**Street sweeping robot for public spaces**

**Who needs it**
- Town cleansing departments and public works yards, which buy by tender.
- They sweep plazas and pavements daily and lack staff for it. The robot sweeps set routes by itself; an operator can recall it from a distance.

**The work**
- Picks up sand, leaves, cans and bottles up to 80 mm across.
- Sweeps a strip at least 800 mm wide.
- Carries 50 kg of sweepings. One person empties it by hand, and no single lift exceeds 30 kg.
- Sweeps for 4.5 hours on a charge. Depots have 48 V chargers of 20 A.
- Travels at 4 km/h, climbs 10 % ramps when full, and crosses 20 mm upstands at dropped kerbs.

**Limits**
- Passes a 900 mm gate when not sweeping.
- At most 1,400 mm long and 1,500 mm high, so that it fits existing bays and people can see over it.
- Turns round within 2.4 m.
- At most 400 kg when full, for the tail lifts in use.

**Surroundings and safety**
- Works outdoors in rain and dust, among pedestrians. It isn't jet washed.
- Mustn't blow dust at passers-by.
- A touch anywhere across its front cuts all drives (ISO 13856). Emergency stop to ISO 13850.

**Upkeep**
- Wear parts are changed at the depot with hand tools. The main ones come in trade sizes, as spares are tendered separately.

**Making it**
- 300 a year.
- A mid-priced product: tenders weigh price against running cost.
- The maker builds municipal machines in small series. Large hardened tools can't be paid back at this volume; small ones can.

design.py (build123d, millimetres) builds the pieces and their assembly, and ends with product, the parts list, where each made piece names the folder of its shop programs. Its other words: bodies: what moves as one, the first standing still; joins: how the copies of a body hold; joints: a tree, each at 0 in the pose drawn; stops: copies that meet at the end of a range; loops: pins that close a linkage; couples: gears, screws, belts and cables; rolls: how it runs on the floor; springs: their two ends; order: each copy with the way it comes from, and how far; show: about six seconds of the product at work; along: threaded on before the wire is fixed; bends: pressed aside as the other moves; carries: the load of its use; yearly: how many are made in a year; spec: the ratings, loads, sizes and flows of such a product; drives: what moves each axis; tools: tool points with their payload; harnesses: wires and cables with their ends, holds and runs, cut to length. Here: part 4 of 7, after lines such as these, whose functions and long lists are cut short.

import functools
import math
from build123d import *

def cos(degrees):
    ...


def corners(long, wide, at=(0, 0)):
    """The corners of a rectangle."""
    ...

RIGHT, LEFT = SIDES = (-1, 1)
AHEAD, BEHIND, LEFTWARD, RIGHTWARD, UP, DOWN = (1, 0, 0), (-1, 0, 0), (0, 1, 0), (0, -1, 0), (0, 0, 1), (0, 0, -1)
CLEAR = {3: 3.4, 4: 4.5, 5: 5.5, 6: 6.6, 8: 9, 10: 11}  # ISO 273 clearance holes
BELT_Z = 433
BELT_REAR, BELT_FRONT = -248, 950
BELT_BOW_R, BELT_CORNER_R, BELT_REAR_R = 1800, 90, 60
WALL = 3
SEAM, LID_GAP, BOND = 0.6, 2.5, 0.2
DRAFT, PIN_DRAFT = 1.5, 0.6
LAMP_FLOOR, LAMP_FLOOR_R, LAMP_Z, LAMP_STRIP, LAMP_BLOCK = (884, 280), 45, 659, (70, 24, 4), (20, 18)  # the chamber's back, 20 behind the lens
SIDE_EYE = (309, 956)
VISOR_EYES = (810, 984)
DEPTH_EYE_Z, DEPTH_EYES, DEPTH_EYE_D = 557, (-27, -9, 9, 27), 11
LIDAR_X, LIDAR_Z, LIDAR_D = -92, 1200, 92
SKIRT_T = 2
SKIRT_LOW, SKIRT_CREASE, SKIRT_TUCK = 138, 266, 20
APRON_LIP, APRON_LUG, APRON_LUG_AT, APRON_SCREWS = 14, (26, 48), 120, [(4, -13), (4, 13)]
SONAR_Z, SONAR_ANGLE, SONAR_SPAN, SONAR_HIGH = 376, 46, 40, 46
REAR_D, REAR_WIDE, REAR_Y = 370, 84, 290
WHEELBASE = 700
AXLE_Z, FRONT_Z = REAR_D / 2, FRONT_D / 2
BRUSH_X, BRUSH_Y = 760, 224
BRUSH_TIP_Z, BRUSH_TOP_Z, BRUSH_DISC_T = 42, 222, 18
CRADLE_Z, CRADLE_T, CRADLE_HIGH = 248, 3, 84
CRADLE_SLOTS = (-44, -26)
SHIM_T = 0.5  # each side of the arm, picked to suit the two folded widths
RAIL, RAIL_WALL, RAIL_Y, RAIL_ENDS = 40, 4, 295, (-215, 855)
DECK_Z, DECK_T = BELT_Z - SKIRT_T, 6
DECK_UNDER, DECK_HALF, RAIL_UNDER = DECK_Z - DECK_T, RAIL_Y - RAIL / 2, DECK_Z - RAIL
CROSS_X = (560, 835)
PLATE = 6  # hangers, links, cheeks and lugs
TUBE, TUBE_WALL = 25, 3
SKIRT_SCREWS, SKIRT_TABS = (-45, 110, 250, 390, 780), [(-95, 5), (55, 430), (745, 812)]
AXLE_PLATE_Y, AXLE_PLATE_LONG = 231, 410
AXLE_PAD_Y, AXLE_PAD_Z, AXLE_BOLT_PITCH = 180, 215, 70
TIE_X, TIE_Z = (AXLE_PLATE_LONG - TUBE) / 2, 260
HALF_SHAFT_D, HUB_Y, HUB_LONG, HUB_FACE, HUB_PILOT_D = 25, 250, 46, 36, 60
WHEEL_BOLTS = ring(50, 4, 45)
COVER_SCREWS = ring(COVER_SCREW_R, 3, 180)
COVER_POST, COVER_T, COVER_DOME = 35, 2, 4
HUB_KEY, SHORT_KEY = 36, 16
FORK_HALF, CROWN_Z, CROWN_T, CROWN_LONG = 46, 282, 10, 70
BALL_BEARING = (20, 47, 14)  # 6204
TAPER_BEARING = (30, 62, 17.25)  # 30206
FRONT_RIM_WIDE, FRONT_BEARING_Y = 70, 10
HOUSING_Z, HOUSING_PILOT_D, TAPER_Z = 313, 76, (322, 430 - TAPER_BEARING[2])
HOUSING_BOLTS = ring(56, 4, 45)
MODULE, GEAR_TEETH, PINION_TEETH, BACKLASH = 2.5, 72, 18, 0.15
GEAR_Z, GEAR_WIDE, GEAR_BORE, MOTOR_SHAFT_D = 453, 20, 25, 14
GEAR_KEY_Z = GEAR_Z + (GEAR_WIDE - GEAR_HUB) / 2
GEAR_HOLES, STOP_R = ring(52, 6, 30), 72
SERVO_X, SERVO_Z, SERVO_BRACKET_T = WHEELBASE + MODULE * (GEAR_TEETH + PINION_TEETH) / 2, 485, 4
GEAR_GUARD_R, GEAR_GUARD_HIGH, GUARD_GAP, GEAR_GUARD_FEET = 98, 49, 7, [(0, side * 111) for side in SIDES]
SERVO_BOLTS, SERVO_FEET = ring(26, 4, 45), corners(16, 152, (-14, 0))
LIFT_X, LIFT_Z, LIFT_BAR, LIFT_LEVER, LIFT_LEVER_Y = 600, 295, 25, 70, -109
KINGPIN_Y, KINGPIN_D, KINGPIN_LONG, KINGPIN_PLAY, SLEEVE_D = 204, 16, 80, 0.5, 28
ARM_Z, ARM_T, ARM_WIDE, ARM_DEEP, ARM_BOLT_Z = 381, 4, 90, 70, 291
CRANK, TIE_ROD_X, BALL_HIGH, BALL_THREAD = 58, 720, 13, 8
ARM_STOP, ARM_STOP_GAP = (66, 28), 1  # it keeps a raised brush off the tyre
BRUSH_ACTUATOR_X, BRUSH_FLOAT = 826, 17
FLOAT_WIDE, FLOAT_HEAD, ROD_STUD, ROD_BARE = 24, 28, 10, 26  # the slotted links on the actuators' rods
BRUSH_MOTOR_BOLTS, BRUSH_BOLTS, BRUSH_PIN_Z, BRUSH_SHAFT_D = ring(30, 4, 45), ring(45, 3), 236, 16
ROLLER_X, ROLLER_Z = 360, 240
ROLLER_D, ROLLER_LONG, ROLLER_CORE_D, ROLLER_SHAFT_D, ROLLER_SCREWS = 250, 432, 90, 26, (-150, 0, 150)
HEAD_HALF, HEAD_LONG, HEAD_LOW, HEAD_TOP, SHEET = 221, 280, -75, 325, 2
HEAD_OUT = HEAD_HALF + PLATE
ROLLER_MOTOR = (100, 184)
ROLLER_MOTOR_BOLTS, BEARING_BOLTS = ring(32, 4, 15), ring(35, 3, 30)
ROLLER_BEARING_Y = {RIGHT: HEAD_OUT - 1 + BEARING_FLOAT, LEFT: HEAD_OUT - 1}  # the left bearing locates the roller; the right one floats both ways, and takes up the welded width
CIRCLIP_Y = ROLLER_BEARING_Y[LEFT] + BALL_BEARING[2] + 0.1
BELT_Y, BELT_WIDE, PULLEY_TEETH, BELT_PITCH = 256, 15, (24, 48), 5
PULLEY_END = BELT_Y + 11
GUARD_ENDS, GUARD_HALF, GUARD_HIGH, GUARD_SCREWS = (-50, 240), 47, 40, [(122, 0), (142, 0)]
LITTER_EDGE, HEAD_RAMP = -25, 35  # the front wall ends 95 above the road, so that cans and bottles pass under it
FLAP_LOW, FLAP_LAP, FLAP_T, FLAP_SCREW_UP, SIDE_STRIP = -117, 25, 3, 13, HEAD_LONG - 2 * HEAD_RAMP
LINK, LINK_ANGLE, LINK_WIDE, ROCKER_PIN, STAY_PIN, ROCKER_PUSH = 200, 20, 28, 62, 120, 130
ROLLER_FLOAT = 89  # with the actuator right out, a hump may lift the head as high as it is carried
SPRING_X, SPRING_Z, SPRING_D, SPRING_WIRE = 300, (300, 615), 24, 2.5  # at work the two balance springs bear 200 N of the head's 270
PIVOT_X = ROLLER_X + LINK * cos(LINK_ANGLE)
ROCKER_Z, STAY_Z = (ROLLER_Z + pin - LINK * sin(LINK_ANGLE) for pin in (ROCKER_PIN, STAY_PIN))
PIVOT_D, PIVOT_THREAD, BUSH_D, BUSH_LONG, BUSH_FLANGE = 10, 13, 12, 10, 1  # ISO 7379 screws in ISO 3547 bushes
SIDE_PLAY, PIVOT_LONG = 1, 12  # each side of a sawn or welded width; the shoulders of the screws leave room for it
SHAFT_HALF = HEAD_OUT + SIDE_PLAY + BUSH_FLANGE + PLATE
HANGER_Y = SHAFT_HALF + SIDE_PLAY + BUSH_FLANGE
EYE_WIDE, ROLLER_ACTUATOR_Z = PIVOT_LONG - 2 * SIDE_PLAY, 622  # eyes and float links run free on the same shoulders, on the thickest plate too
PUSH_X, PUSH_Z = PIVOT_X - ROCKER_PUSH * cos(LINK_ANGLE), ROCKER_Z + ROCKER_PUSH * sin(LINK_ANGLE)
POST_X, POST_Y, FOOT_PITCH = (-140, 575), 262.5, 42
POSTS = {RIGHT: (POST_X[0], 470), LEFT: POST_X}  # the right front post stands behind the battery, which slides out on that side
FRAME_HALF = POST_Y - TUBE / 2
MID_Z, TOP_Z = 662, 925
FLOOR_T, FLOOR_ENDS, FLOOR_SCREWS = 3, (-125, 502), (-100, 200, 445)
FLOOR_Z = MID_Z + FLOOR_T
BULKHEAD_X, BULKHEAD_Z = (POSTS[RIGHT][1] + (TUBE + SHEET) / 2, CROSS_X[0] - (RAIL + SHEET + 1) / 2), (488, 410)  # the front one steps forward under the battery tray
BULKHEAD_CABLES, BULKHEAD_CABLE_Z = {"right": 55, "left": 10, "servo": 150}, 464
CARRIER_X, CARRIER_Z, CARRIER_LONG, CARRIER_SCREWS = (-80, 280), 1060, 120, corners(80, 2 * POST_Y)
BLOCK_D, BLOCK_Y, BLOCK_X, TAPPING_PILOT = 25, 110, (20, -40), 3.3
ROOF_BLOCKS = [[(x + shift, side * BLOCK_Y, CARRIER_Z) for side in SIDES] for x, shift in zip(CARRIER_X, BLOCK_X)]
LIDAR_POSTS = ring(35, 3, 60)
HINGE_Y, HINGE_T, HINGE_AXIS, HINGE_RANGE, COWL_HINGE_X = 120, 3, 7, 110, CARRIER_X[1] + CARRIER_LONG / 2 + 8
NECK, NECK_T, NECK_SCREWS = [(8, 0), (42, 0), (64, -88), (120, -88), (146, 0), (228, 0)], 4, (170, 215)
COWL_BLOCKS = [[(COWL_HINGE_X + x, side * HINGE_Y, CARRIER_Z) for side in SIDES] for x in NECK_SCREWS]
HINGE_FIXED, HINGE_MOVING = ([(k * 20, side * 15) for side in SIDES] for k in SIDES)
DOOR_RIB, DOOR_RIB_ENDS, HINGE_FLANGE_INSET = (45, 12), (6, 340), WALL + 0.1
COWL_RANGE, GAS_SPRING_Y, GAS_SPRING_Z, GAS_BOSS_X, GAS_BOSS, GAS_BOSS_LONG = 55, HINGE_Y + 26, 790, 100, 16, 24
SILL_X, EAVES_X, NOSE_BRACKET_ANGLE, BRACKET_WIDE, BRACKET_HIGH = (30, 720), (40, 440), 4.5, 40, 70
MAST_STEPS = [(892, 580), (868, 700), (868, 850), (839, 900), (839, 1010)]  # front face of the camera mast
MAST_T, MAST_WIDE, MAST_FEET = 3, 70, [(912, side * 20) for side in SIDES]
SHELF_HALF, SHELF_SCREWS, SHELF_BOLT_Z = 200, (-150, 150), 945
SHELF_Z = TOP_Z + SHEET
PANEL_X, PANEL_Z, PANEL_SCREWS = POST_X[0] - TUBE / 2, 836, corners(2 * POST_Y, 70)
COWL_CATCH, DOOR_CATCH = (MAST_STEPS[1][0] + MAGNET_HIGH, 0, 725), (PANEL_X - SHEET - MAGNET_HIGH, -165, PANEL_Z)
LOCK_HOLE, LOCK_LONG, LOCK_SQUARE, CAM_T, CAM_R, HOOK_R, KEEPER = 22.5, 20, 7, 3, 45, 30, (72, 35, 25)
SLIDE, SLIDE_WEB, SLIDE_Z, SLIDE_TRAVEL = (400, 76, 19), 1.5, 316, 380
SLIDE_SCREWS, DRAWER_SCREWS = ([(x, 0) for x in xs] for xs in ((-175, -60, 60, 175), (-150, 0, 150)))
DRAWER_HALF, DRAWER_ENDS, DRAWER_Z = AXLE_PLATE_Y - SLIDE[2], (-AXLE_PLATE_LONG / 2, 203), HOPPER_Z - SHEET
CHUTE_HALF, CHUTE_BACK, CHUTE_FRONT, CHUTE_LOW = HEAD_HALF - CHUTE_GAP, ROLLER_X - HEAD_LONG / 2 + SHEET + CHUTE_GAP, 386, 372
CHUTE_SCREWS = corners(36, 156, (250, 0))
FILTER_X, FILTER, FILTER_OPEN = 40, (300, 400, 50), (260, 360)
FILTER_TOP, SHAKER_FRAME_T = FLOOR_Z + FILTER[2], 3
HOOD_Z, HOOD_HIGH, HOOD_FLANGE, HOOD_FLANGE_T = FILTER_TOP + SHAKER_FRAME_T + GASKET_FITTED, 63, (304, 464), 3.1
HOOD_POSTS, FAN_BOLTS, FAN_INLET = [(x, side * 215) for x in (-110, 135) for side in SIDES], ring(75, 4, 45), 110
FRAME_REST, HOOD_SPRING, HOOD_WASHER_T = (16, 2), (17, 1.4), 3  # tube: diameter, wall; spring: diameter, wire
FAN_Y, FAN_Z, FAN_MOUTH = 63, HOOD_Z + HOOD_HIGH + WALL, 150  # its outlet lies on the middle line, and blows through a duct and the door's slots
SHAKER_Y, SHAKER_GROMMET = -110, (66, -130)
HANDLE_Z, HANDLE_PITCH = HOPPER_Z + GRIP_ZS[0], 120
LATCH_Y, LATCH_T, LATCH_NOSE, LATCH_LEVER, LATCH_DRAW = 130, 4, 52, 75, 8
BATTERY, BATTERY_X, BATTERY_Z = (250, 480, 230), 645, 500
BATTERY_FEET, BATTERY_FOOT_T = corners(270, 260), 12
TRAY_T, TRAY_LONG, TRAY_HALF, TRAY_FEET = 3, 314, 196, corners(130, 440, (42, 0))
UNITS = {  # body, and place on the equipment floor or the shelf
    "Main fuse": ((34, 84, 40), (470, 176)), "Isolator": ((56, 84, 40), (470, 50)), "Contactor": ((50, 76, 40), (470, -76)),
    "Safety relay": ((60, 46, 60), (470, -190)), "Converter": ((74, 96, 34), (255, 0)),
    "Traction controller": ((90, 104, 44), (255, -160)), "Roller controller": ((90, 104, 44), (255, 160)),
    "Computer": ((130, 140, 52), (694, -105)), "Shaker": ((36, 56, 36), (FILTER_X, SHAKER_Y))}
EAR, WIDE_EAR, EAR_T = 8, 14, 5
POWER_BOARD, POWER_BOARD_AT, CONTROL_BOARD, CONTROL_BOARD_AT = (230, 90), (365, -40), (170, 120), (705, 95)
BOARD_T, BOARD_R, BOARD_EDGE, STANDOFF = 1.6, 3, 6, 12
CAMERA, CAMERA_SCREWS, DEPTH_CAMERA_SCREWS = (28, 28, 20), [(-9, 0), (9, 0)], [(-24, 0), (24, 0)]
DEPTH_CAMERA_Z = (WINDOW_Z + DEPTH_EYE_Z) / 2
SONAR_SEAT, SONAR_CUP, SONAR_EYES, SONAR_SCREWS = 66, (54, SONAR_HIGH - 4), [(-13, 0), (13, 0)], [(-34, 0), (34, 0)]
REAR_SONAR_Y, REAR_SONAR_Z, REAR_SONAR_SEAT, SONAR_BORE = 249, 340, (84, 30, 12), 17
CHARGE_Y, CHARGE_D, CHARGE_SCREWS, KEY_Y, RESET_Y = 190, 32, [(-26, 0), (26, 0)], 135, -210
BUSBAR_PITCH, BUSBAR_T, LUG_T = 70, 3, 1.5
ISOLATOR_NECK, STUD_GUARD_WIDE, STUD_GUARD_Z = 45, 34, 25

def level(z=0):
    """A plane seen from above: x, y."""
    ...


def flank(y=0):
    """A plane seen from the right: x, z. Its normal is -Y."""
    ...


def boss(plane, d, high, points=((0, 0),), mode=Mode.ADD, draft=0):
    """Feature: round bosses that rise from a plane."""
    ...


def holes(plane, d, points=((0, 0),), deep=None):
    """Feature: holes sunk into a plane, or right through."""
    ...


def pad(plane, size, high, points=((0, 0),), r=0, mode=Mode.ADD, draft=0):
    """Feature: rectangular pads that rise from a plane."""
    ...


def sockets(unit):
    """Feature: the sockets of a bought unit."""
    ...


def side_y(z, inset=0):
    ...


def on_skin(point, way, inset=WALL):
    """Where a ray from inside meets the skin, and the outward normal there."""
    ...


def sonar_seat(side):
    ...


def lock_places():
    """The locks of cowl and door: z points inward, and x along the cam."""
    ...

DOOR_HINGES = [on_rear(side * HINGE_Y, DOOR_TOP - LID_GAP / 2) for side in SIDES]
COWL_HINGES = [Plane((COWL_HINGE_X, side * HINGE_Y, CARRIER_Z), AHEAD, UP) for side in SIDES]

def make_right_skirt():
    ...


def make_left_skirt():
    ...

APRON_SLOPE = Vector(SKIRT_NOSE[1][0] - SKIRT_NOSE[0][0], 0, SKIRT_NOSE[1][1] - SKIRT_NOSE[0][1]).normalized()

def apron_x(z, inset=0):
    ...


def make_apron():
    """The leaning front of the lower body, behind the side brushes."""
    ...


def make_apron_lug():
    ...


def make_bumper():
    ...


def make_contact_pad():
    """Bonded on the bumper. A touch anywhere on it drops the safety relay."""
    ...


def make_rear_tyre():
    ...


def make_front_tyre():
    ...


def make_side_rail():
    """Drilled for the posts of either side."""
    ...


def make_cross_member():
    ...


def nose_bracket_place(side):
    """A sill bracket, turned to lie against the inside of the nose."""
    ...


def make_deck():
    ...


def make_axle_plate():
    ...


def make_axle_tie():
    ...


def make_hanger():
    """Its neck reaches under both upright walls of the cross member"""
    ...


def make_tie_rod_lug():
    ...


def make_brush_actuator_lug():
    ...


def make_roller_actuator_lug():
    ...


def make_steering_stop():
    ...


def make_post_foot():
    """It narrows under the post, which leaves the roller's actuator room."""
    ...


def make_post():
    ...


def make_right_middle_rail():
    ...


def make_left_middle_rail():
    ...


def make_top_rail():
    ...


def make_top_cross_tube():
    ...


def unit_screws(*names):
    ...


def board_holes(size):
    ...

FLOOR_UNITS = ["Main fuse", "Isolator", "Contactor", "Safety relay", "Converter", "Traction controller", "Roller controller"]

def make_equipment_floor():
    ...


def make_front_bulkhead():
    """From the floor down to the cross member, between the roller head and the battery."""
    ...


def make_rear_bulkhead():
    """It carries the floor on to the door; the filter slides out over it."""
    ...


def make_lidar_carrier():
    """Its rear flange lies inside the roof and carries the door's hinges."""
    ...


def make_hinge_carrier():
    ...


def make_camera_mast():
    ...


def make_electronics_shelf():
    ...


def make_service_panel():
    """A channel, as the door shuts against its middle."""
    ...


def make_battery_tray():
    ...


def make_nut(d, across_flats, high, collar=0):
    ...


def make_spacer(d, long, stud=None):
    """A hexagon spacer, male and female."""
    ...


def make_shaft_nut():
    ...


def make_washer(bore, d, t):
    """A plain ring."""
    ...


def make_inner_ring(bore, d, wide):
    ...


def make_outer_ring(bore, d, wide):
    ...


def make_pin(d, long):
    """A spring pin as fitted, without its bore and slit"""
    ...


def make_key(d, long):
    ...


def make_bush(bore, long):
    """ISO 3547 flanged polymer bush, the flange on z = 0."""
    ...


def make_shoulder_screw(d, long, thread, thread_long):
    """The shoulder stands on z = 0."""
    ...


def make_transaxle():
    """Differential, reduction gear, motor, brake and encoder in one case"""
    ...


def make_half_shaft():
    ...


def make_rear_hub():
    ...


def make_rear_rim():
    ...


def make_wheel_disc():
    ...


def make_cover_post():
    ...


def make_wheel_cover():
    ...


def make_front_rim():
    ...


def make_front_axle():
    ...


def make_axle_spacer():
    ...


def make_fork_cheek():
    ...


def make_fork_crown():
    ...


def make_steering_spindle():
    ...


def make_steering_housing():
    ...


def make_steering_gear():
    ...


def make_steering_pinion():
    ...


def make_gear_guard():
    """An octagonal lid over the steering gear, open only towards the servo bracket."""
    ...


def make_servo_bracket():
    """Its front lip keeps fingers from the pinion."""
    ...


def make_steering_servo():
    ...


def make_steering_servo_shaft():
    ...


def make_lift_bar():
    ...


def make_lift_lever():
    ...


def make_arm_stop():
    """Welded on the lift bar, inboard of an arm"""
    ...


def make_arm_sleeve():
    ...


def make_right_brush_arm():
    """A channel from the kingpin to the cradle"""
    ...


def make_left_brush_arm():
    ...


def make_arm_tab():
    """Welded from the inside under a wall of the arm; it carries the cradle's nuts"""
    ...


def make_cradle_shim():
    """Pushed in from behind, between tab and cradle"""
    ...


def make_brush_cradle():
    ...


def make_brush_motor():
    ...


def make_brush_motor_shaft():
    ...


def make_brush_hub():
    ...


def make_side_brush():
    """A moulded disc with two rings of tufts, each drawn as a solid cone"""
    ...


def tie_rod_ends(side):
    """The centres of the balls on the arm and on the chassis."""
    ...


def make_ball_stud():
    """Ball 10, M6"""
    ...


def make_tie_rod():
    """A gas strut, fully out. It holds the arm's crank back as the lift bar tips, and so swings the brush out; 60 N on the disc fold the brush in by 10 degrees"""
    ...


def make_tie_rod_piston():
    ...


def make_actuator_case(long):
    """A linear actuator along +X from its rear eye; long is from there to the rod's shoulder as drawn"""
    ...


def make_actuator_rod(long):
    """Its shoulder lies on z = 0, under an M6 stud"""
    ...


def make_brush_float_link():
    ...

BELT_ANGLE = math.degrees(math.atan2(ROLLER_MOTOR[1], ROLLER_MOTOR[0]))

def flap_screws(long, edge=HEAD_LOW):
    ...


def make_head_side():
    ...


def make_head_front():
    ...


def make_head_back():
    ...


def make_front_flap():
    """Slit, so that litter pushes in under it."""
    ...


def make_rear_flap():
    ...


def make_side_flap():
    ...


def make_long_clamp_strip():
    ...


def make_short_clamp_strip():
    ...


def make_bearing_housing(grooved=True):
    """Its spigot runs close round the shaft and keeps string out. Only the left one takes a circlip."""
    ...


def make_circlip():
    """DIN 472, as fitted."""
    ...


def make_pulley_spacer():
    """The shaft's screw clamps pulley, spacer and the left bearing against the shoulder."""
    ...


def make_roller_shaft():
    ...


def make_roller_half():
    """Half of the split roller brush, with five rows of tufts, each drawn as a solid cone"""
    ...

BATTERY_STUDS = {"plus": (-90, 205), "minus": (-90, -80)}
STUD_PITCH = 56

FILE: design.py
def make_depth_camera():
    with BuildPart() as camera:
        pad(level(), (90, 56), 30, r=6)
        boss(level(30), DEPTH_EYE_D - 2, 5.5, [(y, DEPTH_EYE_Z - DEPTH_CAMERA_Z) for y in DEPTH_EYES])
        boss(level(), 3, 7, DEPTH_CAMERA_SCREWS, Mode.SUBTRACT)
        sockets("Depth camera")
    return camera.part


def make_lamp():
    """A flexible LED strip as it lies round the corner; its socket goes through the housing"""
    straight, wide, t = LAMP_STRIP
    r = LAMP_FLOOR_R + t / 2
    apex, leg = r / cos(45) - LAMP_FLOOR_R, (r + straight) * cos(45)
    with BuildPart() as lamp:
        with BuildSketch(flank()):
            with BuildLine():
                FilletPolyline((-leg, apex - leg), (0, apex), (leg, apex - leg), radius=r)
            trace(line_width=t)
        extrude(amount=wide / 2, both=True)
        pad(level(-12), LAMP_BLOCK, 13, r=2)
        sockets("Lamp")
    return lamp.part


def make_sonar_bezel():
    """A cup behind the bumper's opening, with a flange that is bonded to it."""
    def inside_bumper(inset, mode):
        boss(flank(50), 2 * (BELT_CORNER_R - SKIRT_T - BOND - inset), 100, [(0, -SONAR_SEAT)], mode)

    with BuildPart() as bezel:
        pad(level(), (82, SONAR_HIGH + 14), 30, draft=DRAFT)
        inside_bumper(WALL, Mode.SUBTRACT)
        pad(level(), [size + 2 * WALL for size in SONAR_CUP], 30, r=6 + WALL, draft=-DRAFT)
        boss(level(), 8.4, 30, SONAR_SCREWS, draft=-DRAFT)
        inside_bumper(0, Mode.INTERSECT)
        pad(level(WALL), SONAR_CUP, 30, r=6, mode=Mode.SUBTRACT, draft=-DRAFT)
        holes(level(), 16.6, SONAR_EYES)
        boss(level(), TAPPING_PILOT + 0.1, 10.6, SONAR_SCREWS, Mode.SUBTRACT, PIN_DRAFT)
    return bezel.part


def make_rear_sonar_seat():
    """Bonded inside a skirt's tail"""
    with BuildPart() as seat:
        pad(level(), REAR_SONAR_SEAT[:2], REAR_SONAR_SEAT[2])
        holes(level(), SONAR_BORE, SONAR_EYES)
        holes(level(), TAPPING_PILOT, SONAR_SCREWS)
    return seat.part


def make_ultrasonic_sensor():
    with BuildPart() as sensor:
        pad(level(), (78, 16), -3, r=3)
        pad(level(), (50, 22), -18, r=3)
        boss(level(), 16, 12, SONAR_EYES)
        holes(level(), CLEAR[4], SONAR_SCREWS)
        sockets("Ultrasonic sensor")
    return sensor.part


def make_charge_socket():
    with BuildPart() as socket:
        pad(level(), (66, 42), EAR_T, r=8)
        boss(level(-30), CHARGE_D, 48)
        holes(level(18), CHARGE_D - 6, deep=14)
        holes(level(), CLEAR[5], CHARGE_SCREWS)
        sockets("Charge socket")
    return socket.part


# ---------------------------------------------------------------- Places

def facing(point, way, x_way=None):
    """A place whose z axis points that way."""
    return Plane(point, x_way or ((0, way[0], 0) if way[0] else AHEAD), way).location


def spread(place, points, z=0):
    """A pattern of places on a face."""
    return [place * Pos(u, v, z) for u, v in points]


FLIP = Rot(180, 0, 0)
M3, M5, LONG_M5, M6, MOTOR_M6, LONG_M6, ROLLER_M6, M8, M10 = CAP_SCREWS = [
    f"Screw {size} with nylon patch" for size in ("M3x8", "M5x10", "M5x16", "M6x12", "M6x14", "M6x20", "M6x25", "M8x16", "M10x20")]
BUTTON_M5, BUTTON_M6 = BUTTON_SCREWS = [f"Button screw {size} with nylon patch" for size in ("M5x10", "M6x12")]
OUTWARD = {RIGHT: RIGHTWARD, LEFT: LEFTWARD}
HUBS = [facing((0, side * HUB_Y, AXLE_Z), OUTWARD[side]) for side in SIDES]
COVER_FACE = HUB_FACE + PLATE + COVER_POST
APRON = facing((apron_x(SKIRT_LOW), 0, SKIRT_LOW), Vector(LEFTWARD).cross(APRON_SLOPE), LEFTWARD)
APRON_LUGS = [APRON * Pos(side * (HANGER_Y + APRON_LUG[0] / 2), APRON_LUG_AT, -SKIRT_T) * Rot(0, 0, 90 - side * 90) for side in SIDES]
STEERING = Pos(WHEELBASE, 0, 0)
FRONT_AXLE = [facing((WHEELBASE, 0, FRONT_Z), OUTWARD[side]) for side in SIDES]
SERVO = Pos(SERVO_X, 0, SERVO_Z)
PINION = Pos(SERVO_X, 0, GEAR_Z - 1) * Rot(0, 0, 180 / PINION_TEETH)
KINGPINS = [Pos(LIFT_X, side * KINGPIN_Y, LIFT_Z + LIFT_BAR / 2) for side in SIDES]
BRUSHES = [Pos(BRUSH_X, side * BRUSH_Y, 0) for side in SIDES]
HEAD = Pos(ROLLER_X, 0, ROLLER_Z)
ROLLER = HEAD * facing((0, 0, 0), LEFTWARD)
HEAD_SIDES = [HEAD * facing((0, side * HEAD_OUT, 0), OUTWARD[side], (-side, 0, 0)) for side in SIDES]
BALL_BEARINGS = [*(end * Pos(0, 0, FRONT_BEARING_Y) for end in FRONT_AXLE), *(wall * Pos(0, 0, ROLLER_BEARING_Y[side] - HEAD_OUT) for side, wall in zip(SIDES, HEAD_SIDES))]
HEAD_ENDS = [HEAD * facing((k * HEAD_LONG / 2, 0, 0), (k, 0, 0)) for k in SIDES]
END_STRIPS = [end * Pos(0, edge - HEAD_LOW, FLAP_T) for end, edge in zip(HEAD_ENDS, (HEAD_LOW, LITTER_EDGE))]
ROLLER_DRIVE = HEAD * facing((ROLLER_MOTOR[0], HEAD_HALF, ROLLER_MOTOR[1]), RIGHTWARD)
GUARD = HEAD * facing((0, HEAD_OUT, 0), RIGHTWARD) * Rot(0, 0, BELT_ANGLE) * FLIP
ROCKERS = [Pos(PIVOT_X, side * (SHAFT_HALF - PLATE / 2), ROCKER_Z) * Rot(0, LINK_ANGLE, 0) for side in SIDES]

PIVOTS = [  # each a flanged bush on a shoulder screw: lift bar, rocker shaft, head, then both ends of the stay
    *(facing((x, side * y, z), OUTWARD[side]) for x, y, z in ((LIFT_X, SHAFT_HALF, LIFT_Z), (PIVOT_X, SHAFT_HALF, ROCKER_Z), (ROLLER_X, HEAD_OUT, ROLLER_Z + ROCKER_PIN)) for side in SIDES),
    facing((ROLLER_X, -HEAD_OUT, ROLLER_Z + STAY_PIN), RIGHTWARD), facing((PIVOT_X, -HANGER_Y, STAY_Z), LEFTWARD)]
BRUSH_EYES = [Vector(x, LIFT_LEVER_Y - PIVOT_LONG / 2, LIFT_Z + LIFT_LEVER) for x in (BRUSH_ACTUATOR_X, LIFT_X)]
ROLLER_EYES = [Vector(PUSH_X, -FRAME_HALF - PIVOT_LONG / 2, z) for z in (ROLLER_ACTUATOR_Z, PUSH_Z)]
BRUSH_ACTUATOR, ROLLER_ACTUATOR = facing(BRUSH_EYES[0], UP, BEHIND), facing(ROLLER_EYES[0], BEHIND, DOWN)
BRUSH_ACTUATOR_LONG, ROLLER_ACTUATOR_LONG = BRUSH_ACTUATOR_X - LIFT_X - FLOAT_HEAD, ROLLER_ACTUATOR_Z - PUSH_Z - FLOAT_HEAD - ROLLER_FLOAT
BRUSH_ROD, ROLLER_ROD = facing(BRUSH_EYES[0] - (BRUSH_ACTUATOR_LONG, 0, 0), BEHIND, UP), facing(ROLLER_EYES[0] - (0, 0, ROLLER_ACTUATOR_LONG), DOWN)
LATCH = facing((-TIE_X - TUBE / 2 - LATCH_T, LATCH_Y, TIE_Z), BEHIND)
HANDLE = facing((DRAWER_ENDS[0], 0, HANDLE_Z), BEHIND)
SLIDES = [facing((0, side * AXLE_PLATE_Y, SLIDE_Z), OUTWARD[-side]) for side in SIDES]
FAN = Pos(FILTER_X, FAN_Y, FAN_Z)
POWER_BOARD_PLACE = Pos(*POWER_BOARD_AT, MID_Z + STANDOFF) * Rot(0, 0, 90)
CONTROL_BOARD_PLACE = Pos(*CONTROL_BOARD_AT, TOP_Z + STANDOFF)
CAMERAS = [facing((x, 0, z), AHEAD) for (x, _), z in zip(MAST_STEPS[2:], VISOR_EYES)]
DEPTH_CAMERA = facing((MAST_STEPS[0][0], 0, DEPTH_CAMERA_Z), AHEAD)
SIDE_CAMERAS = [facing((SIDE_EYE[0], side * side_y(SIDE_EYE[1], WALL + BOND), SIDE_EYE[1]), OUTWARD[side], (-side, 0, 0)) for side in SIDES]
CHARGE_SOCKET = facing((PANEL_X - SHEET, CHARGE_Y, PANEL_Z), BEHIND)
KEY_SWITCH = facing((PANEL_X - SHEET, KEY_Y, PANEL_Z), BEHIND)
RESET_BUTTON = facing((PANEL_X - SHEET, RESET_Y, PANEL_Z), BEHIND)
REAR_SONARS = [facing((BELT_REAR + SKIRT_T + BOND + REAR_SONAR_SEAT[2], side * REAR_SONAR_Y, REAR_SONAR_Z), BEHIND, UP) for side in SIDES]
HOOD_GROMMET = Pos(FILTER_X, 0, FAN_Z) * Pos(*SHAKER_GROMMET)
BULKHEAD_GROMMETS = [facing((BULKHEAD_X[1] + SHEET / 2, y, BULKHEAD_CABLE_Z), AHEAD) for y in BULKHEAD_CABLES.values()]
HINGES = [seat.location for seat in COWL_HINGES + DOOR_HINGES]
GAS_SPRING_PINS = [facing((x, GAS_SPRING_Y, z), LEFTWARD) for x, z in ((POST_X[1], GAS_SPRING_Z), (COWL_HINGE_X + GAS_BOSS_X, CARRIER_Z + NECK[2][1] - NECK_T - GAS_BOSS / 2))]
GAS_SPRING_EYES = [(pin * Pos(0, 0, PIVOT_LONG / 2)).position for pin in GAS_SPRING_PINS]
GAS_SPRING_SPAN = GAS_SPRING_EYES[1] - GAS_SPRING_EYES[0]
GAS_SPRING_PLACE = facing(GAS_SPRING_EYES[0], GAS_SPRING_SPAN.cross(Vector(LEFTWARD)), tuple(GAS_SPRING_SPAN))
SPRING_FEET, SPRING_TOPS = ([facing((SPRING_X, side * FRAME_HALF, z), OUTWARD[side]) for side in SIDES] for z in SPRING_Z)
EYE_PINS = [facing(eye, RIGHTWARD) * Pos(0, 0, -PIVOT_LONG / 2) for eye in BRUSH_EYES + ROLLER_EYES] + GAS_SPRING_PINS + SPRING_FEET + SPRING_TOPS
SHAKER_STUDS = spread(Pos(), unit_screws("Shaker"), FILTER_TOP)
STUDS = [Vector(x, y + side * STUD_PITCH / 2, FLOOR_Z + size[2] + 4) for size, (x, y) in list(UNITS.values())[:3] for side in (LEFT, RIGHT)]  # fuse, isolator, contactor
POLES = [Vector(BATTERY_X + x, y, BATTERY_Z + BATTERY[2] + 8) for x, y in BATTERY_STUDS.values()]
LUG_ANGLES = {0: 0, 5: 180, 6: 180, 7: 127}  # the way that each cable leaves, by its place among these; the others carry the busbars
TERMINALS = [Pos(stud + (0, 0, LUG_T if k in LUG_ANGLES else BUSBAR_T)) * Rot(0, 0, LUG_ANGLES.get(k, 0)) for k, stud in enumerate(STUDS + POLES)]
MOUNTS = {  # cable tie mounts: the piece that each is bonded to, its place, its normal and the way of the cable
    "axle": ("Axle tie-2", (TIE_X, -150, TIE_Z - TUBE / 2), DOWN, LEFTWARD),
    "plate": ("Axle plate-1", (TIE_X, -AXLE_PLATE_Y - PLATE, 290), RIGHTWARD, UP),
    "chute": ("Chute side-1", (232, -CHUTE_HALF, 610), RIGHTWARD, UP),
    "rail": ("Side rail-1", (217, -DECK_HALF, DECK_Z - RAIL / 2), LEFTWARD, UP),
    "tray middle": ("Battery tray-1", (630, 150, BATTERY_Z - TRAY_T), DOWN, AHEAD),
    "right sonar": ("Cross member-2", (CROSS_X[1], -165, DECK_UNDER - RAIL), DOWN, LEFTWARD),
    "left sonar": ("Cross member-2", (CROSS_X[1], 165, DECK_UNDER - RAIL), DOWN, LEFTWARD),
    "roller loop": ("Equipment floor-1", (450, -30, MID_Z), DOWN, LEFTWARD),
    "floor": ("Equipment floor-1", (400, 105, FLOOR_Z), UP, AHEAD),
    **{f"bulkhead {name}": ("Front bulkhead-1", (BULKHEAD_X[0] - SHEET / 2, y, 580), BEHIND, DOWN) for name, y in zip(BULKHEAD_CABLES, (110, 65, 150))},
    "tray front": ("Battery tray-1", (750, 160, BATTERY_Z - TRAY_T), DOWN, AHEAD),
    "right brush": ("Deck-1", (597, -95, DECK_UNDER), DOWN, LEFTWARD),
    "left brush": ("Deck-1", (597, 95, DECK_UNDER), DOWN, LEFTWARD),
    "right tail": ("Axle plate-1", (-TIE_X, -REAR_Y, RAIL_UNDER - PLATE), DOWN, AHEAD),
    "left tail": ("Axle plate-2", (-TIE_X, REAR_Y, RAIL_UNDER - PLATE), DOWN, AHEAD),
    "mast high": ("Camera mast-1", (MAST_STEPS[1][0] - MAST_T, 18, 770), BEHIND, UP),
    "mast low": ("Camera mast-1", (MAST_STEPS[0][0] - MAST_T, 0, 562), BEHIND, UP),
    "mast data": ("Camera mast-1", (MAST_STEPS[1][0] - MAST_T, -22, 770), BEHIND, UP),
    "mast pad": ("Camera mast-1", (MAST_STEPS[0][0] - MAST_T, -24, 562), BEHIND, DOWN),
    "under tube": ("Top cross tube-2", (POST_X[1], -200, TOP_Z - TUBE), DOWN, AHEAD),
    "under shelf": ("Electronics shelf-1", (740, -185, TOP_Z), DOWN, AHEAD),
    "shelf middle": ("Electronics shelf-1", (590, 0, SHELF_Z), UP, LEFTWARD),
    "shelf right": ("Electronics shelf-1", (590, -130, SHELF_Z), UP, LEFTWARD),
    "cross tube": ("Top cross tube-2", (POST_X[1] - TUBE / 2, 122, TOP_Z - TUBE / 2), BEHIND, UP),
    "charge outer": ("Top cross tube-2", (POST_X[1] + TUBE / 2, 175, TOP_Z - TUBE / 2), AHEAD, LEFTWARD),
    "charge inner": ("Top cross tube-2", (POST_X[1] + TUBE / 2, 60, TOP_Z - TUBE / 2), AHEAD, LEFTWARD),
    "right camera": ("Top rail-1", (490, -POST_Y, TOP_Z), UP, AHEAD),
    "left camera": ("Top rail-2", (490, POST_Y, TOP_Z), UP, AHEAD),
    "hinge carrier": ("Hinge carrier-1", (328, -50, CARRIER_Z - SHEET), DOWN, AHEAD),
    "lidar carrier": ("Lidar carrier-1", (-32, -40, CARRIER_Z - SHEET), DOWN, AHEAD),
    "stop button": ("Lidar carrier-1", (-32, -65, CARRIER_Z), UP, LEFTWARD)}


@functools.cache
def sill_places():
    return [Pos(x, side * RAIL_Y, DECK_Z) * Rot(0, 0, side * 90) for side in SIDES for x in SILL_X] + [nose_bracket_place(side) for side in SIDES]


def pane_place(z):
    return facing(on_skin((WHEELBASE, 0, z), AHEAD)[0], AHEAD)


@functools.cache
def fastenings():
    """Each screwed joint: its screw, and where the heads bear."""
    def beneath(places):
        return [place * FLIP for place in places]

    def on_each(places, points, z=0):
        return [spot for place in places for spot in spread(place, points, z)]

    both = lambda xs, y: [(x, side * y) for side in SIDES for x in xs]
    return {
        "transaxle": (M10, spread(Pos(), corners(AXLE_BOLT_PITCH, 2 * AXLE_PAD_Y), AXLE_PAD_Z + PLATE)),
        "wheels": (M10, on_each(HUBS, WHEEL_BOLTS, HUB_FACE + PLATE)),
        "covers": (BUTTON_M6, on_each(HUBS, COVER_SCREWS, COVER_FACE + COVER_T)),
        "housing": (M10, spread(STEERING, HOUSING_BOLTS, DECK_Z)),
        "front axle": (M10, on_each(FRONT_AXLE, [(0, 0)], FORK_HALF + PLATE)),
        "servo": (M5, beneath(spread(SERVO, SERVO_BOLTS, -SERVO_BRACKET_T))),
        "pinion": (M5, [PINION * FLIP * Pos(0, 0, 1.5)]),
        "servo bracket": (M6, spread(Pos(SERVO_X, 0), SERVO_FEET, DECK_Z + SERVO_BRACKET_T)),
        "gear guard": (M6, spread(STEERING, GEAR_GUARD_FEET, DECK_Z + SHEET)),
        "cradles": (BUTTON_M6, [facing((BRUSH_X + x, side * BRUSH_Y + k * (ARM_WIDE / 2 + SHIM_T + CRADLE_T), ARM_BOLT_Z), OUTWARD[k])
                                for side in SIDES for k in SIDES for x in CRADLE_SLOTS]),
        "brush motors": (BUTTON_M5, beneath(on_each(BRUSHES, BRUSH_MOTOR_BOLTS, CRADLE_Z))),
        "brushes": ("Long tapping screw", on_each(BRUSHES, BRUSH_BOLTS, BRUSH_TOP_Z + 6)),
        "bearing housings": (M6, on_each(HEAD_SIDES, BEARING_BOLTS, 6)),
        "roller halves": (ROLLER_M6, [HEAD * facing((0, y, k * 28), (0, 0, k)) for k in SIDES for y in ROLLER_SCREWS]),
        "roller ends": (M8, [ROLLER * FLIP * Pos(0, 0, ROLLER_BEARING_Y[RIGHT] + BALL_BEARING[2] + 3), ROLLER * Pos(0, 0, PULLEY_END + 3)]),
        "roller motor": (MOTOR_M6, beneath(spread(ROLLER_DRIVE, ROLLER_MOTOR_BOLTS, -PLATE))),
        "motor pulley": (M5, [ROLLER_DRIVE * FLIP * Pos(0, 0, PULLEY_END - HEAD_HALF + 1.5)]),
        "belt guard": (M6, spread(GUARD, GUARD_SCREWS, GUARD_HIGH + SHEET)),
        "side flaps": (BUTTON_M5, on_each(HEAD_SIDES, flap_screws(SIDE_STRIP), FLAP_T + SHEET)),
        "end flaps": (BUTTON_M5, on_each(END_STRIPS, flap_screws(2 * HEAD_HALF), SHEET)),
        "posts": (LONG_M6, spread(Pos(), [(x + k * FOOT_PITCH / 2, side * RAIL_Y) for side in SIDES for x in POSTS[side] for k in SIDES], DECK_Z + PLATE)),
        "skirts": (LONG_M6, spread(Pos(), both(SKIRT_SCREWS, RAIL_Y), BELT_Z)),
        "apron": (BUTTON_M6, on_each(APRON_LUGS, APRON_SCREWS, SKIRT_T)),
        "tray": (M6, spread(Pos(BATTERY_X, 0), TRAY_FEET, DECK_Z + TRAY_T)),
        "battery": (LONG_M6, spread(Pos(BATTERY_X, 0), BATTERY_FEET, BATTERY_Z + BATTERY_FOOT_T)),
        "floor": (LONG_M5, spread(Pos(), both(FLOOR_SCREWS, POST_Y), FLOOR_Z)),
        "chute": (M5, spread(Pos(), CHUTE_SCREWS, FLOOR_Z)),
        "units": (M5, spread(Pos(), unit_screws(*FLOOR_UNITS), FLOOR_Z + EAR_T)),
        "power board": (M3, spread(POWER_BOARD_PLACE, board_holes(POWER_BOARD)[1::2], BOARD_T)),
        "stud guard": (M3, spread(POWER_BOARD_PLACE, board_holes(POWER_BOARD)[::2], BOARD_T + STUD_GUARD_Z + SHEET)),
        "fan": (BUTTON_M5, beneath(spread(FAN, FAN_BOLTS, -WALL))),
        "hood": (LONG_M6, spread(Pos(FILTER_X, 0), HOOD_POSTS[2:], HOOD_Z + HOOD_FLANGE_T + HOOD_WASHER_T)),
        "slides": (BUTTON_M5, on_each(SLIDES, SLIDE_SCREWS, SLIDE_WEB)),
        "drawer": (BUTTON_M5, on_each(SLIDES, DRAWER_SCREWS, SLIDE[2] + SHEET)),
        "handle": (BUTTON_M6, beneath(spread(HANDLE, [(k * HANDLE_PITCH / 2, 0) for k in SIDES], -SHEET))),
        "latch": ("Screw M6x40", [LATCH * Pos(0, 0, 0.6)]),
        "carriers": (LONG_M5, on_each([Pos(x, 0) for x in CARRIER_X], CARRIER_SCREWS, TOP_Z + SHEET)),
        "lidar": (M5, beneath(spread(Pos(LIDAR_X, 0), LIDAR_POSTS, CARRIER_Z - SHEET))),
        "camera mast": (M6, spread(Pos(), MAST_FEET, DECK_Z + MAST_T)),
        "cameras": (M3, beneath(on_each(CAMERAS, CAMERA_SCREWS, -MAST_T) + spread(DEPTH_CAMERA, DEPTH_CAMERA_SCREWS, -MAST_T))),
        "shelf": (LONG_M5, spread(Pos(POST_X[1], 0), [(0, y) for y in SHELF_SCREWS], SHELF_Z)),
        "shelf front": (M5, [facing((MAST_STEPS[-1][0], y, SHELF_BOLT_Z), AHEAD) for _, y in MAST_FEET]),
        "computer": (M5, spread(Pos(), unit_screws("Computer"), SHELF_Z + EAR_T)),
        "control board": (M3, spread(CONTROL_BOARD_PLACE, board_holes(CONTROL_BOARD), BOARD_T)),
        "service panel": (LONG_M5, spread(facing((PANEL_X - SHEET, 0, PANEL_Z), BEHIND), PANEL_SCREWS)),
        "charge socket": (M5, spread(CHARGE_SOCKET, CHARGE_SCREWS, EAR_T)),
        "sills": (LONG_M6, on_each(sill_places()[:4], [(0, 0)], SHEET)),
        "nose": (M6, on_each(sill_places()[4:], [(0, 0)], SHEET)),
        "eaves": (LONG_M5, spread(Pos(), both(EAVES_X, POST_Y), TOP_Z + SHEET)),
        "roof": ("Tapping screw", [facing((x, y, z - SHEET), DOWN) for pair in ROOF_BLOCKS for x, y, z in pair]),
        "cowl hinges": (M5, on_each(HINGES[:2], HINGE_FIXED, HINGE_T)),
        "hinge arms": (M5, on_each(HINGES[:2], HINGE_MOVING, HINGE_T)),
        "cowl": ("Tapping screw", [facing((x, y, z - NECK_T), DOWN) for pair in COWL_BLOCKS for x, y, z in pair]),
        "door hinges": (BUTTON_M5, on_each(HINGES[2:], HINGE_FIXED, HINGE_T)),
        "door": ("Long tapping screw", on_each(HINGES[2:], HINGE_MOVING, HINGE_T)),
        "magnets": ("Tapping screw", [facing(COWL_CATCH, BEHIND) * Pos(0, 0, 2), facing(DOOR_CATCH, AHEAD) * Pos(0, 0, 2)]),
        "lock cams": (BUTTON_M5, on_each(lock_places(), [(0, 0)], LOCK_LONG + CAM_T)),
        "sonars": ("Tapping screw", beneath(on_each([sonar_seat(side).location for side in SIDES], SONAR_SCREWS, -3))),
        "rear sonars": ("Tapping screw", beneath(on_each(REAR_SONARS, SONAR_SCREWS, -3)))}


def screw_places(kind):
    return [place for screw, places in fastenings().values() if screw == kind for place in places]


def screws(joint, side=None):
    """The copies that fasten a joint, or those of its first (right) or second (left) half."""
    kind, places = fastenings()[joint]
    earlier = list(fastenings())[:list(fastenings()).index(joint)]
    first = sum(len(fastenings()[other][1]) for other in earlier if fastenings()[other][0] == kind)
    names = [f"{kind}-{first + k + 1}" for k in range(len(places))]
    return {None: names, RIGHT: names[:len(names) // 2], LEFT: names[len(names) // 2:]}[side]


@functools.cache
def fixed_nuts():
    """The clinch nuts in sheet and the rivet nuts in tube: each copy, with the piece that carries it and its place"""
    def at(joint, grip=0):
        return [place * Pos(0, 0, -grip) for place in fastenings()[joint][1]]

    def behind(places, grip):
        return [place * FLIP * Pos(0, 0, grip) for place in places]

    rails, top_rails, arms = ["Side rail-1", "Side rail-2"], ["Top rail-1", "Top rail-2"], ["Right brush arm-1", "Left brush arm-1"]
    rows = {  # the carriers of a row share its places evenly
        "Clinch nut M5": [
            (["Head back-1", "Head front-1"], behind(at("end flaps"), FLAP_T + 2 * SHEET)), (["Chute hood-1"], behind(at("chute"), FLOOR_T + SHEET)),
            (["Lidar carrier-1"], behind(at("door hinges"), HINGE_T + HINGE_FLANGE_INSET + SHEET)),
            (["Hinge carrier-1"], behind(at("cowl hinges"), HINGE_T + SHEET)), (["Hinge arm-1", "Hinge arm-2"], behind(at("hinge arms"), HINGE_T + NECK_T)),
            (["Electronics shelf-1"], behind(at("computer"), EAR_T + SHEET) + behind(at("shelf front"), MAST_T + SHEET)),
            (["Service panel-1"], behind(at("charge socket"), EAR_T + SHEET)), (["Equipment floor-1"], behind(at("units"), EAR_T + FLOOR_T))],
        "Clinch nut M6": [
            ([f"Arm tab-{n}" for n in range(1, 5)], behind(at("cradles"), CRADLE_T + SHIM_T + ARM_T)), (arms, behind([Pos(tie_rod_ends(side)[0]) for side in SIDES], BALL_HIGH + ARM_T)),
            (["Battery tray-1"], behind(at("battery"), BATTERY_FOOT_T + TRAY_T)), (["Equipment floor-1"], behind(spread(Pos(FILTER_X, 0), HOOD_POSTS, FLOOR_Z), FLOOR_T))],
        "Rivet nut M5": [
            (["Right middle rail-1", "Left middle rail-1"], at("floor", FLOOR_T)), (top_rails * 4, at("carriers", SHEET)), (top_rails, at("eaves", SHEET)),
            (["Top cross tube-2"], at("shelf", SHEET)), (["Post-3", "Post-1"], at("service panel", SHEET))],
        "Rivet nut M6": [(rails, at("posts", PLATE)), (rails, at("skirts", SKIRT_T)), (rails, at("sills", SHEET))]}
    return {f"{kind}-{n}": nut for kind in rows
            for n, nut in enumerate(((carriers[k * len(carriers) // len(places)], place) for carriers, places in rows[kind] for k, place in enumerate(places)), 1)}


def nut_places(kind):
    return [place for nut, (_, place) in fixed_nuts().items() if nut.startswith(kind)]


def nuts_of(*pieces):
    return [nut for nut, (carrier, _) in fixed_nuts().items() if carrier.startswith(pieces)]


def copies(piece, places):
    return [place * piece for place in places]


def unit_place(name, z=FLOOR_Z):
    return Pos(*UNITS[name][1], z)


if __name__ == "__main__":
    assembly = Compound(children=[
        *copies(make_side_rail(), [Pos(0, side * RAIL_Y, DECK_Z - RAIL / 2) for side in SIDES]),  # Side rail
        *copies(make_cross_member(), [Pos(x, 0, DECK_UNDER - RAIL / 2) for x in CROSS_X]),  # Cross member
        Pos(0, 0, DECK_UNDER) * make_deck(),  # Deck-1
        Pos() * make_bumper(),  # Bumper-1
        Pos() * make_contact_pad(),  # Contact pad-1
        *copies(make_axle_plate(), [Rot(0, 0, 180), Pos()]),  # Axle plate
        *copies(make_axle_tie(), [Pos(k * TIE_X, 0, TIE_Z) for k in SIDES]),  # Axle tie
        *copies(make_hanger(), [Pos(0, side * (HANGER_Y + PLATE / 2), 0) for side in SIDES]),  # Hanger
        *copies(make_tie_rod_lug(), [facing((TIE_ROD_X, side * (KINGPIN_Y + CRANK), RAIL_UNDER), DOWN, OUTWARD[side]) for side in SIDES]),  # Tie rod lug
        facing((BRUSH_ACTUATOR_X, LIFT_LEVER_Y, LIFT_Z + LIFT_LEVER), LEFTWARD, UP) * make_brush_actuator_lug(),  # Brush actuator lug-1
        *copies(make_steering_stop(), [Pos(WHEELBASE, side * STOP_R, DECK_Z) for side in SIDES]),  # Steering stop
        Pos() * make_right_skirt(),  # Right skirt-1
        Pos() * make_left_skirt(),  # Left skirt-1
        APRON * make_apron(),  # Apron-1
        *copies(make_apron_lug(), APRON_LUGS),  # Apron lug

        *copies(make_post_foot(), [Pos(x, side * POST_Y, DECK_Z) * Rot(0, 0, 90 - side * 90) for side in SIDES for x in POSTS[side]]),  # Post foot
        *copies(make_post(), [Pos(x, side * POST_Y, DECK_Z + PLATE) for side in SIDES for x in POSTS[side]]),  # Post
        Pos(0, -POST_Y, MID_Z - TUBE / 2) * make_right_middle_rail(),  # Right middle rail-1
        Pos(0, POST_Y, MID_Z - TUBE / 2) * make_left_middle_rail(),  # Left middle rail-1
        *copies(make_top_rail(), [Pos(0, side * POST_Y, TOP_Z - TUBE / 2) for side in SIDES]),  # Top rail
        *copies(make_top_cross_tube(), [Pos(x, 0, TOP_Z - TUBE / 2) for x in POST_X]),  # Top cross tube
        facing((PUSH_X, -FRAME_HALF, ROLLER_ACTUATOR_Z), LEFTWARD, UP) * make_roller_actuator_lug(),  # Roller actuator lug-1
        Pos(0, 0, MID_Z) * make_equipment_floor(),  # Equipment floor-1
        Pos() * make_front_bulkhead(),  # Front bulkhead-1
        Pos(0, 0, MID_Z) * make_rear_bulkhead(),  # Rear bulkhead-1
        Pos(CARRIER_X[0], 0, TOP_Z) * make_lidar_carrier(),  # Lidar carrier-1
        Pos(CARRIER_X[1], 0, TOP_Z) * make_hinge_carrier(),  # Hinge carrier-1
        *copies(make_spacer(5, LIDAR_Z - CARRIER_Z), [post * FLIP for post in spread(Pos(LIDAR_X, 0), LIDAR_POSTS, LIDAR_Z)]),  # Lidar post
        Pos() * make_camera_mast(),  # Camera mast-1
        Pos(0, 0, TOP_Z) * make_electronics_shelf(),  # Electronics shelf-1
        Pos(PANEL_X - SHEET, 0, PANEL_Z) * make_service_panel(),  # Service panel-1
        Pos(BATTERY_X, 0, DECK_Z) * make_battery_tray(),  # Battery tray-1

        Pos(0, 0, AXLE_Z) * make_transaxle(),  # Transaxle-1
        *copies(make_half_shaft(), HUBS),  # Half shaft
        *copies(make_key(HALF_SHAFT_D, HUB_KEY), [hub * Pos(0, 0, HUB_LONG / 2) for hub in HUBS]),  # Hub key
        *copies(make_rear_hub(), HUBS),  # Rear hub
        *copies(make_washer(17, 30, 3), [hub * Pos(0, 0, HUB_LONG) for hub in HUBS]),  # Hub washer
        *copies(make_nut(16, 24, 14.8, 4.8), [hub * Pos(0, 0, HUB_LONG + 3) for hub in HUBS]),  # Hub nut
        *copies(make_wheel_disc(), [hub * Pos(0, 0, HUB_FACE) for hub in HUBS]),  # Wheel disc
        *copies(make_rear_rim(), [hub * Pos(0, 0, REAR_Y - HUB_Y) for hub in HUBS]),  # Rear rim
        *copies(make_rear_tyre(), [hub * Pos(0, 0, REAR_Y - HUB_Y) for hub in HUBS]),  # Rear tyre
        *copies(make_cover_post(), [place for hub in HUBS for place in spread(hub, COVER_SCREWS, HUB_FACE + PLATE)]),  # Cover post
        *copies(make_wheel_cover(), [hub * Pos(0, 0, COVER_FACE) * FLIP for hub in HUBS]),  # Wheel cover

        STEERING * make_steering_housing(),  # Steering housing-1
        *copies(make_outer_ring(*TAPER_BEARING), [STEERING * Pos(0, 0, z) for z in TAPER_Z]),  # Taper bearing cup
        *copies(make_inner_ring(*TAPER_BEARING), [STEERING * Pos(0, 0, z) for z in TAPER_Z]),  # Taper bearing cone
        STEERING * Pos(0, 0, HOUSING_Z + 1) * make_washer(40, TAPER_BEARING[1], 7),  # Spindle seal-1
        STEERING * make_steering_spindle(),  # Steering spindle-1
        STEERING * Pos(0, 0, CROWN_Z) * make_fork_crown(),  # Fork crown-1
        *copies(make_fork_cheek(), [Pos(WHEELBASE, side * (FORK_HALF + PLATE / 2), FRONT_Z) for side in SIDES]),  # Fork cheek
        STEERING * Pos(0, 0, GEAR_KEY_Z) * make_key(GEAR_BORE, HUB_KEY),  # Gear key-1
        STEERING * Pos(0, 0, GEAR_Z) * make_steering_gear(),  # Steering gear-1
        STEERING * Pos(-STOP_R, 0, GEAR_Z + GEAR_WIDE - 30) * make_pin(10, 30),  # Steering stop pin-1
        STEERING * Pos(0, 0, GEAR_Z + GEAR_WIDE) * make_washer(21, 37, 3),  # Spindle washer-1
        STEERING * Pos(0, 0, GEAR_Z + GEAR_WIDE + 3) * make_shaft_nut(),  # Spindle locknut-1
        FRONT_AXLE[1] * make_front_axle(),  # Front axle-1
        *copies(make_axle_spacer(), [end * Pos(0, 0, FRONT_BEARING_Y + BALL_BEARING[2]) for end in FRONT_AXLE]),  # Axle spacer
        FRONT_AXLE[1] * make_front_rim(),  # Front rim-1
        FRONT_AXLE[1] * make_front_tyre(),  # Front tyre-1
        *copies(make_inner_ring(*BALL_BEARING), BALL_BEARINGS),  # Bearing inner ring
        *copies(make_outer_ring(*BALL_BEARING), BALL_BEARINGS),  # Bearing outer ring
        Pos(SERVO_X, 0, DECK_Z) * make_servo_bracket(),  # Servo bracket-1
        STEERING * Pos(0, 0, DECK_Z) * make_gear_guard(),  # Gear guard-1
        SERVO * make_steering_servo(),  # Steering servo-1
        SERVO * Rot(0, 0, 180 / PINION_TEETH) * make_steering_servo_shaft(),  # Steering servo shaft-1
        PINION * make_steering_pinion(),  # Steering pinion-1

        *copies(make_key(MOTOR_SHAFT_D, SHORT_KEY), [PINION * Pos(0, 0, GEAR_WIDE / 2 + 1.5), ROLLER_DRIVE * Pos(0, 0, HEAD_HALF - BELT_Y + 0.5)]),  # Motor key
        *copies(make_washer(5.3, 20, 1.5), [PINION * FLIP, ROLLER_DRIVE * FLIP * Pos(0, 0, PULLEY_END - HEAD_HALF)]),  # Motor shaft washer

        facing((LIFT_X, 0, LIFT_Z), LEFTWARD) * make_lift_bar(),  # Lift bar-1
        facing((LIFT_X, LIFT_LEVER_Y, LIFT_Z + LIFT_LEVER), LEFTWARD, DOWN) * make_lift_lever(),  # Lift lever-1
        *copies(make_arm_stop(), [Pos(LIFT_X, side * (BRUSH_Y - (ARM_WIDE + PLATE) / 2 - ARM_STOP_GAP), LIFT_Z + LIFT_BAR / 2) for side in SIDES]),  # Arm stop
        *copies(make_shoulder_screw(KINGPIN_D, KINGPIN_LONG, 12, 18), KINGPINS),  # Kingpin
        *copies(make_bush(KINGPIN_D, 17), [pin * end for pin in KINGPINS for end in (Pos(), Pos(0, 0, KINGPIN_LONG - KINGPIN_PLAY) * FLIP)]),  # Kingpin bush
        *copies(make_arm_sleeve(), [pin * Pos(0, 0, BUSH_FLANGE) for pin in KINGPINS]),  # Arm sleeve
        Pos(LIFT_X, -KINGPIN_Y, ARM_Z) * make_right_brush_arm(),  # Right brush arm-1
        Pos(LIFT_X, KINGPIN_Y, ARM_Z) * make_left_brush_arm(),  # Left brush arm-1
        *copies(make_arm_tab(), [brush * Pos(0, k * (ARM_WIDE - ARM_T) / 2, ARM_BOLT_Z) for brush in BRUSHES for k in SIDES]),  # Arm tab
        *copies(make_cradle_shim(), [brush * Pos(0, k * (ARM_WIDE + SHIM_T) / 2, ARM_BOLT_Z) for brush in BRUSHES for k in SIDES]),  # Cradle shim
        *copies(make_ball_stud(), [Pos(end) for side in SIDES for end in tie_rod_ends(side)]),  # Ball stud
        *copies(make_tie_rod(), [Pos(tie_rod_ends(side)[0]) for side in SIDES]),  # Tie rod
        *copies(make_tie_rod_piston(), [Pos(tie_rod_ends(side)[0]) for side in SIDES]),  # Tie rod piston
        *copies(make_brush_cradle(), [brush * Pos(0, 0, CRADLE_Z) for brush in BRUSHES]),  # Brush cradle
        *copies(make_brush_motor(), [brush * Pos(0, 0, CRADLE_Z + CRADLE_T) for brush in BRUSHES]),  # Brush motor
        *copies(make_brush_motor_shaft(), [brush * Pos(0, 0, CRADLE_Z + CRADLE_T) for brush in BRUSHES]),  # Brush motor shaft
        *copies(make_brush_hub(), [brush * Pos(0, 0, BRUSH_TOP_Z) for brush in BRUSHES]),  # Brush hub
        *copies(make_pin(6, 36), [brush * facing((-18, 0, BRUSH_PIN_Z), AHEAD) for brush in BRUSHES]),  # Brush pin
        *copies(make_side_brush(), [brush * Pos(0, 0, BRUSH_TOP_Z) for brush in BRUSHES]),  # Side brush
        BRUSH_ACTUATOR * make_actuator_case(BRUSH_ACTUATOR_LONG),  # Brush actuator-1
        BRUSH_ROD * make_actuator_rod(BRUSH_ACTUATOR_LONG),  # Brush actuator rod-1
        BRUSH_ROD * make_brush_float_link(),  # Brush float link-1

        *copies(make_head_side(), [HEAD * Pos(0, side * (HEAD_HALF + PLATE / 2), 0) for side in SIDES]),  # Head side
        HEAD * make_head_front(),  # Head front-1
        HEAD * Pos(-HEAD_LONG / 2, 0, 0) * make_head_back(),  # Head back-1
        HEAD_ENDS[0] * make_rear_flap(),  # Rear flap-1
        HEAD_ENDS[1] * make_front_flap(),  # Front flap-1
        *copies(make_side_flap(), HEAD_SIDES),  # Side flap
        *copies(make_long_clamp_strip(), END_STRIPS),  # Long clamp strip
        *copies(make_short_clamp_strip(), [side * Pos(0, 0, FLAP_T) for side in HEAD_SIDES]),  # Short clamp strip
        *copies(make_bearing_housing(), HEAD_SIDES),  # Bearing housing
        HEAD_SIDES[1] * Pos(0, 0, CIRCLIP_Y - HEAD_OUT) * make_circlip(),  # Bearing circlip-1
        ROLLER * Pos(0, 0, ROLLER_BEARING_Y[LEFT] + BALL_BEARING[2]) * make_pulley_spacer(),  # Pulley spacer-1
        ROLLER * make_roller_shaft(),  # Roller shaft-1
        *copies(make_roller_half(), [ROLLER, ROLLER * Rot(0, 0, 180)]),  # Roller brush half
        ROLLER * Pos(0, 0, BELT_Y) * make_key(BALL_BEARING[0], SHORT_KEY),  # Roller key-1
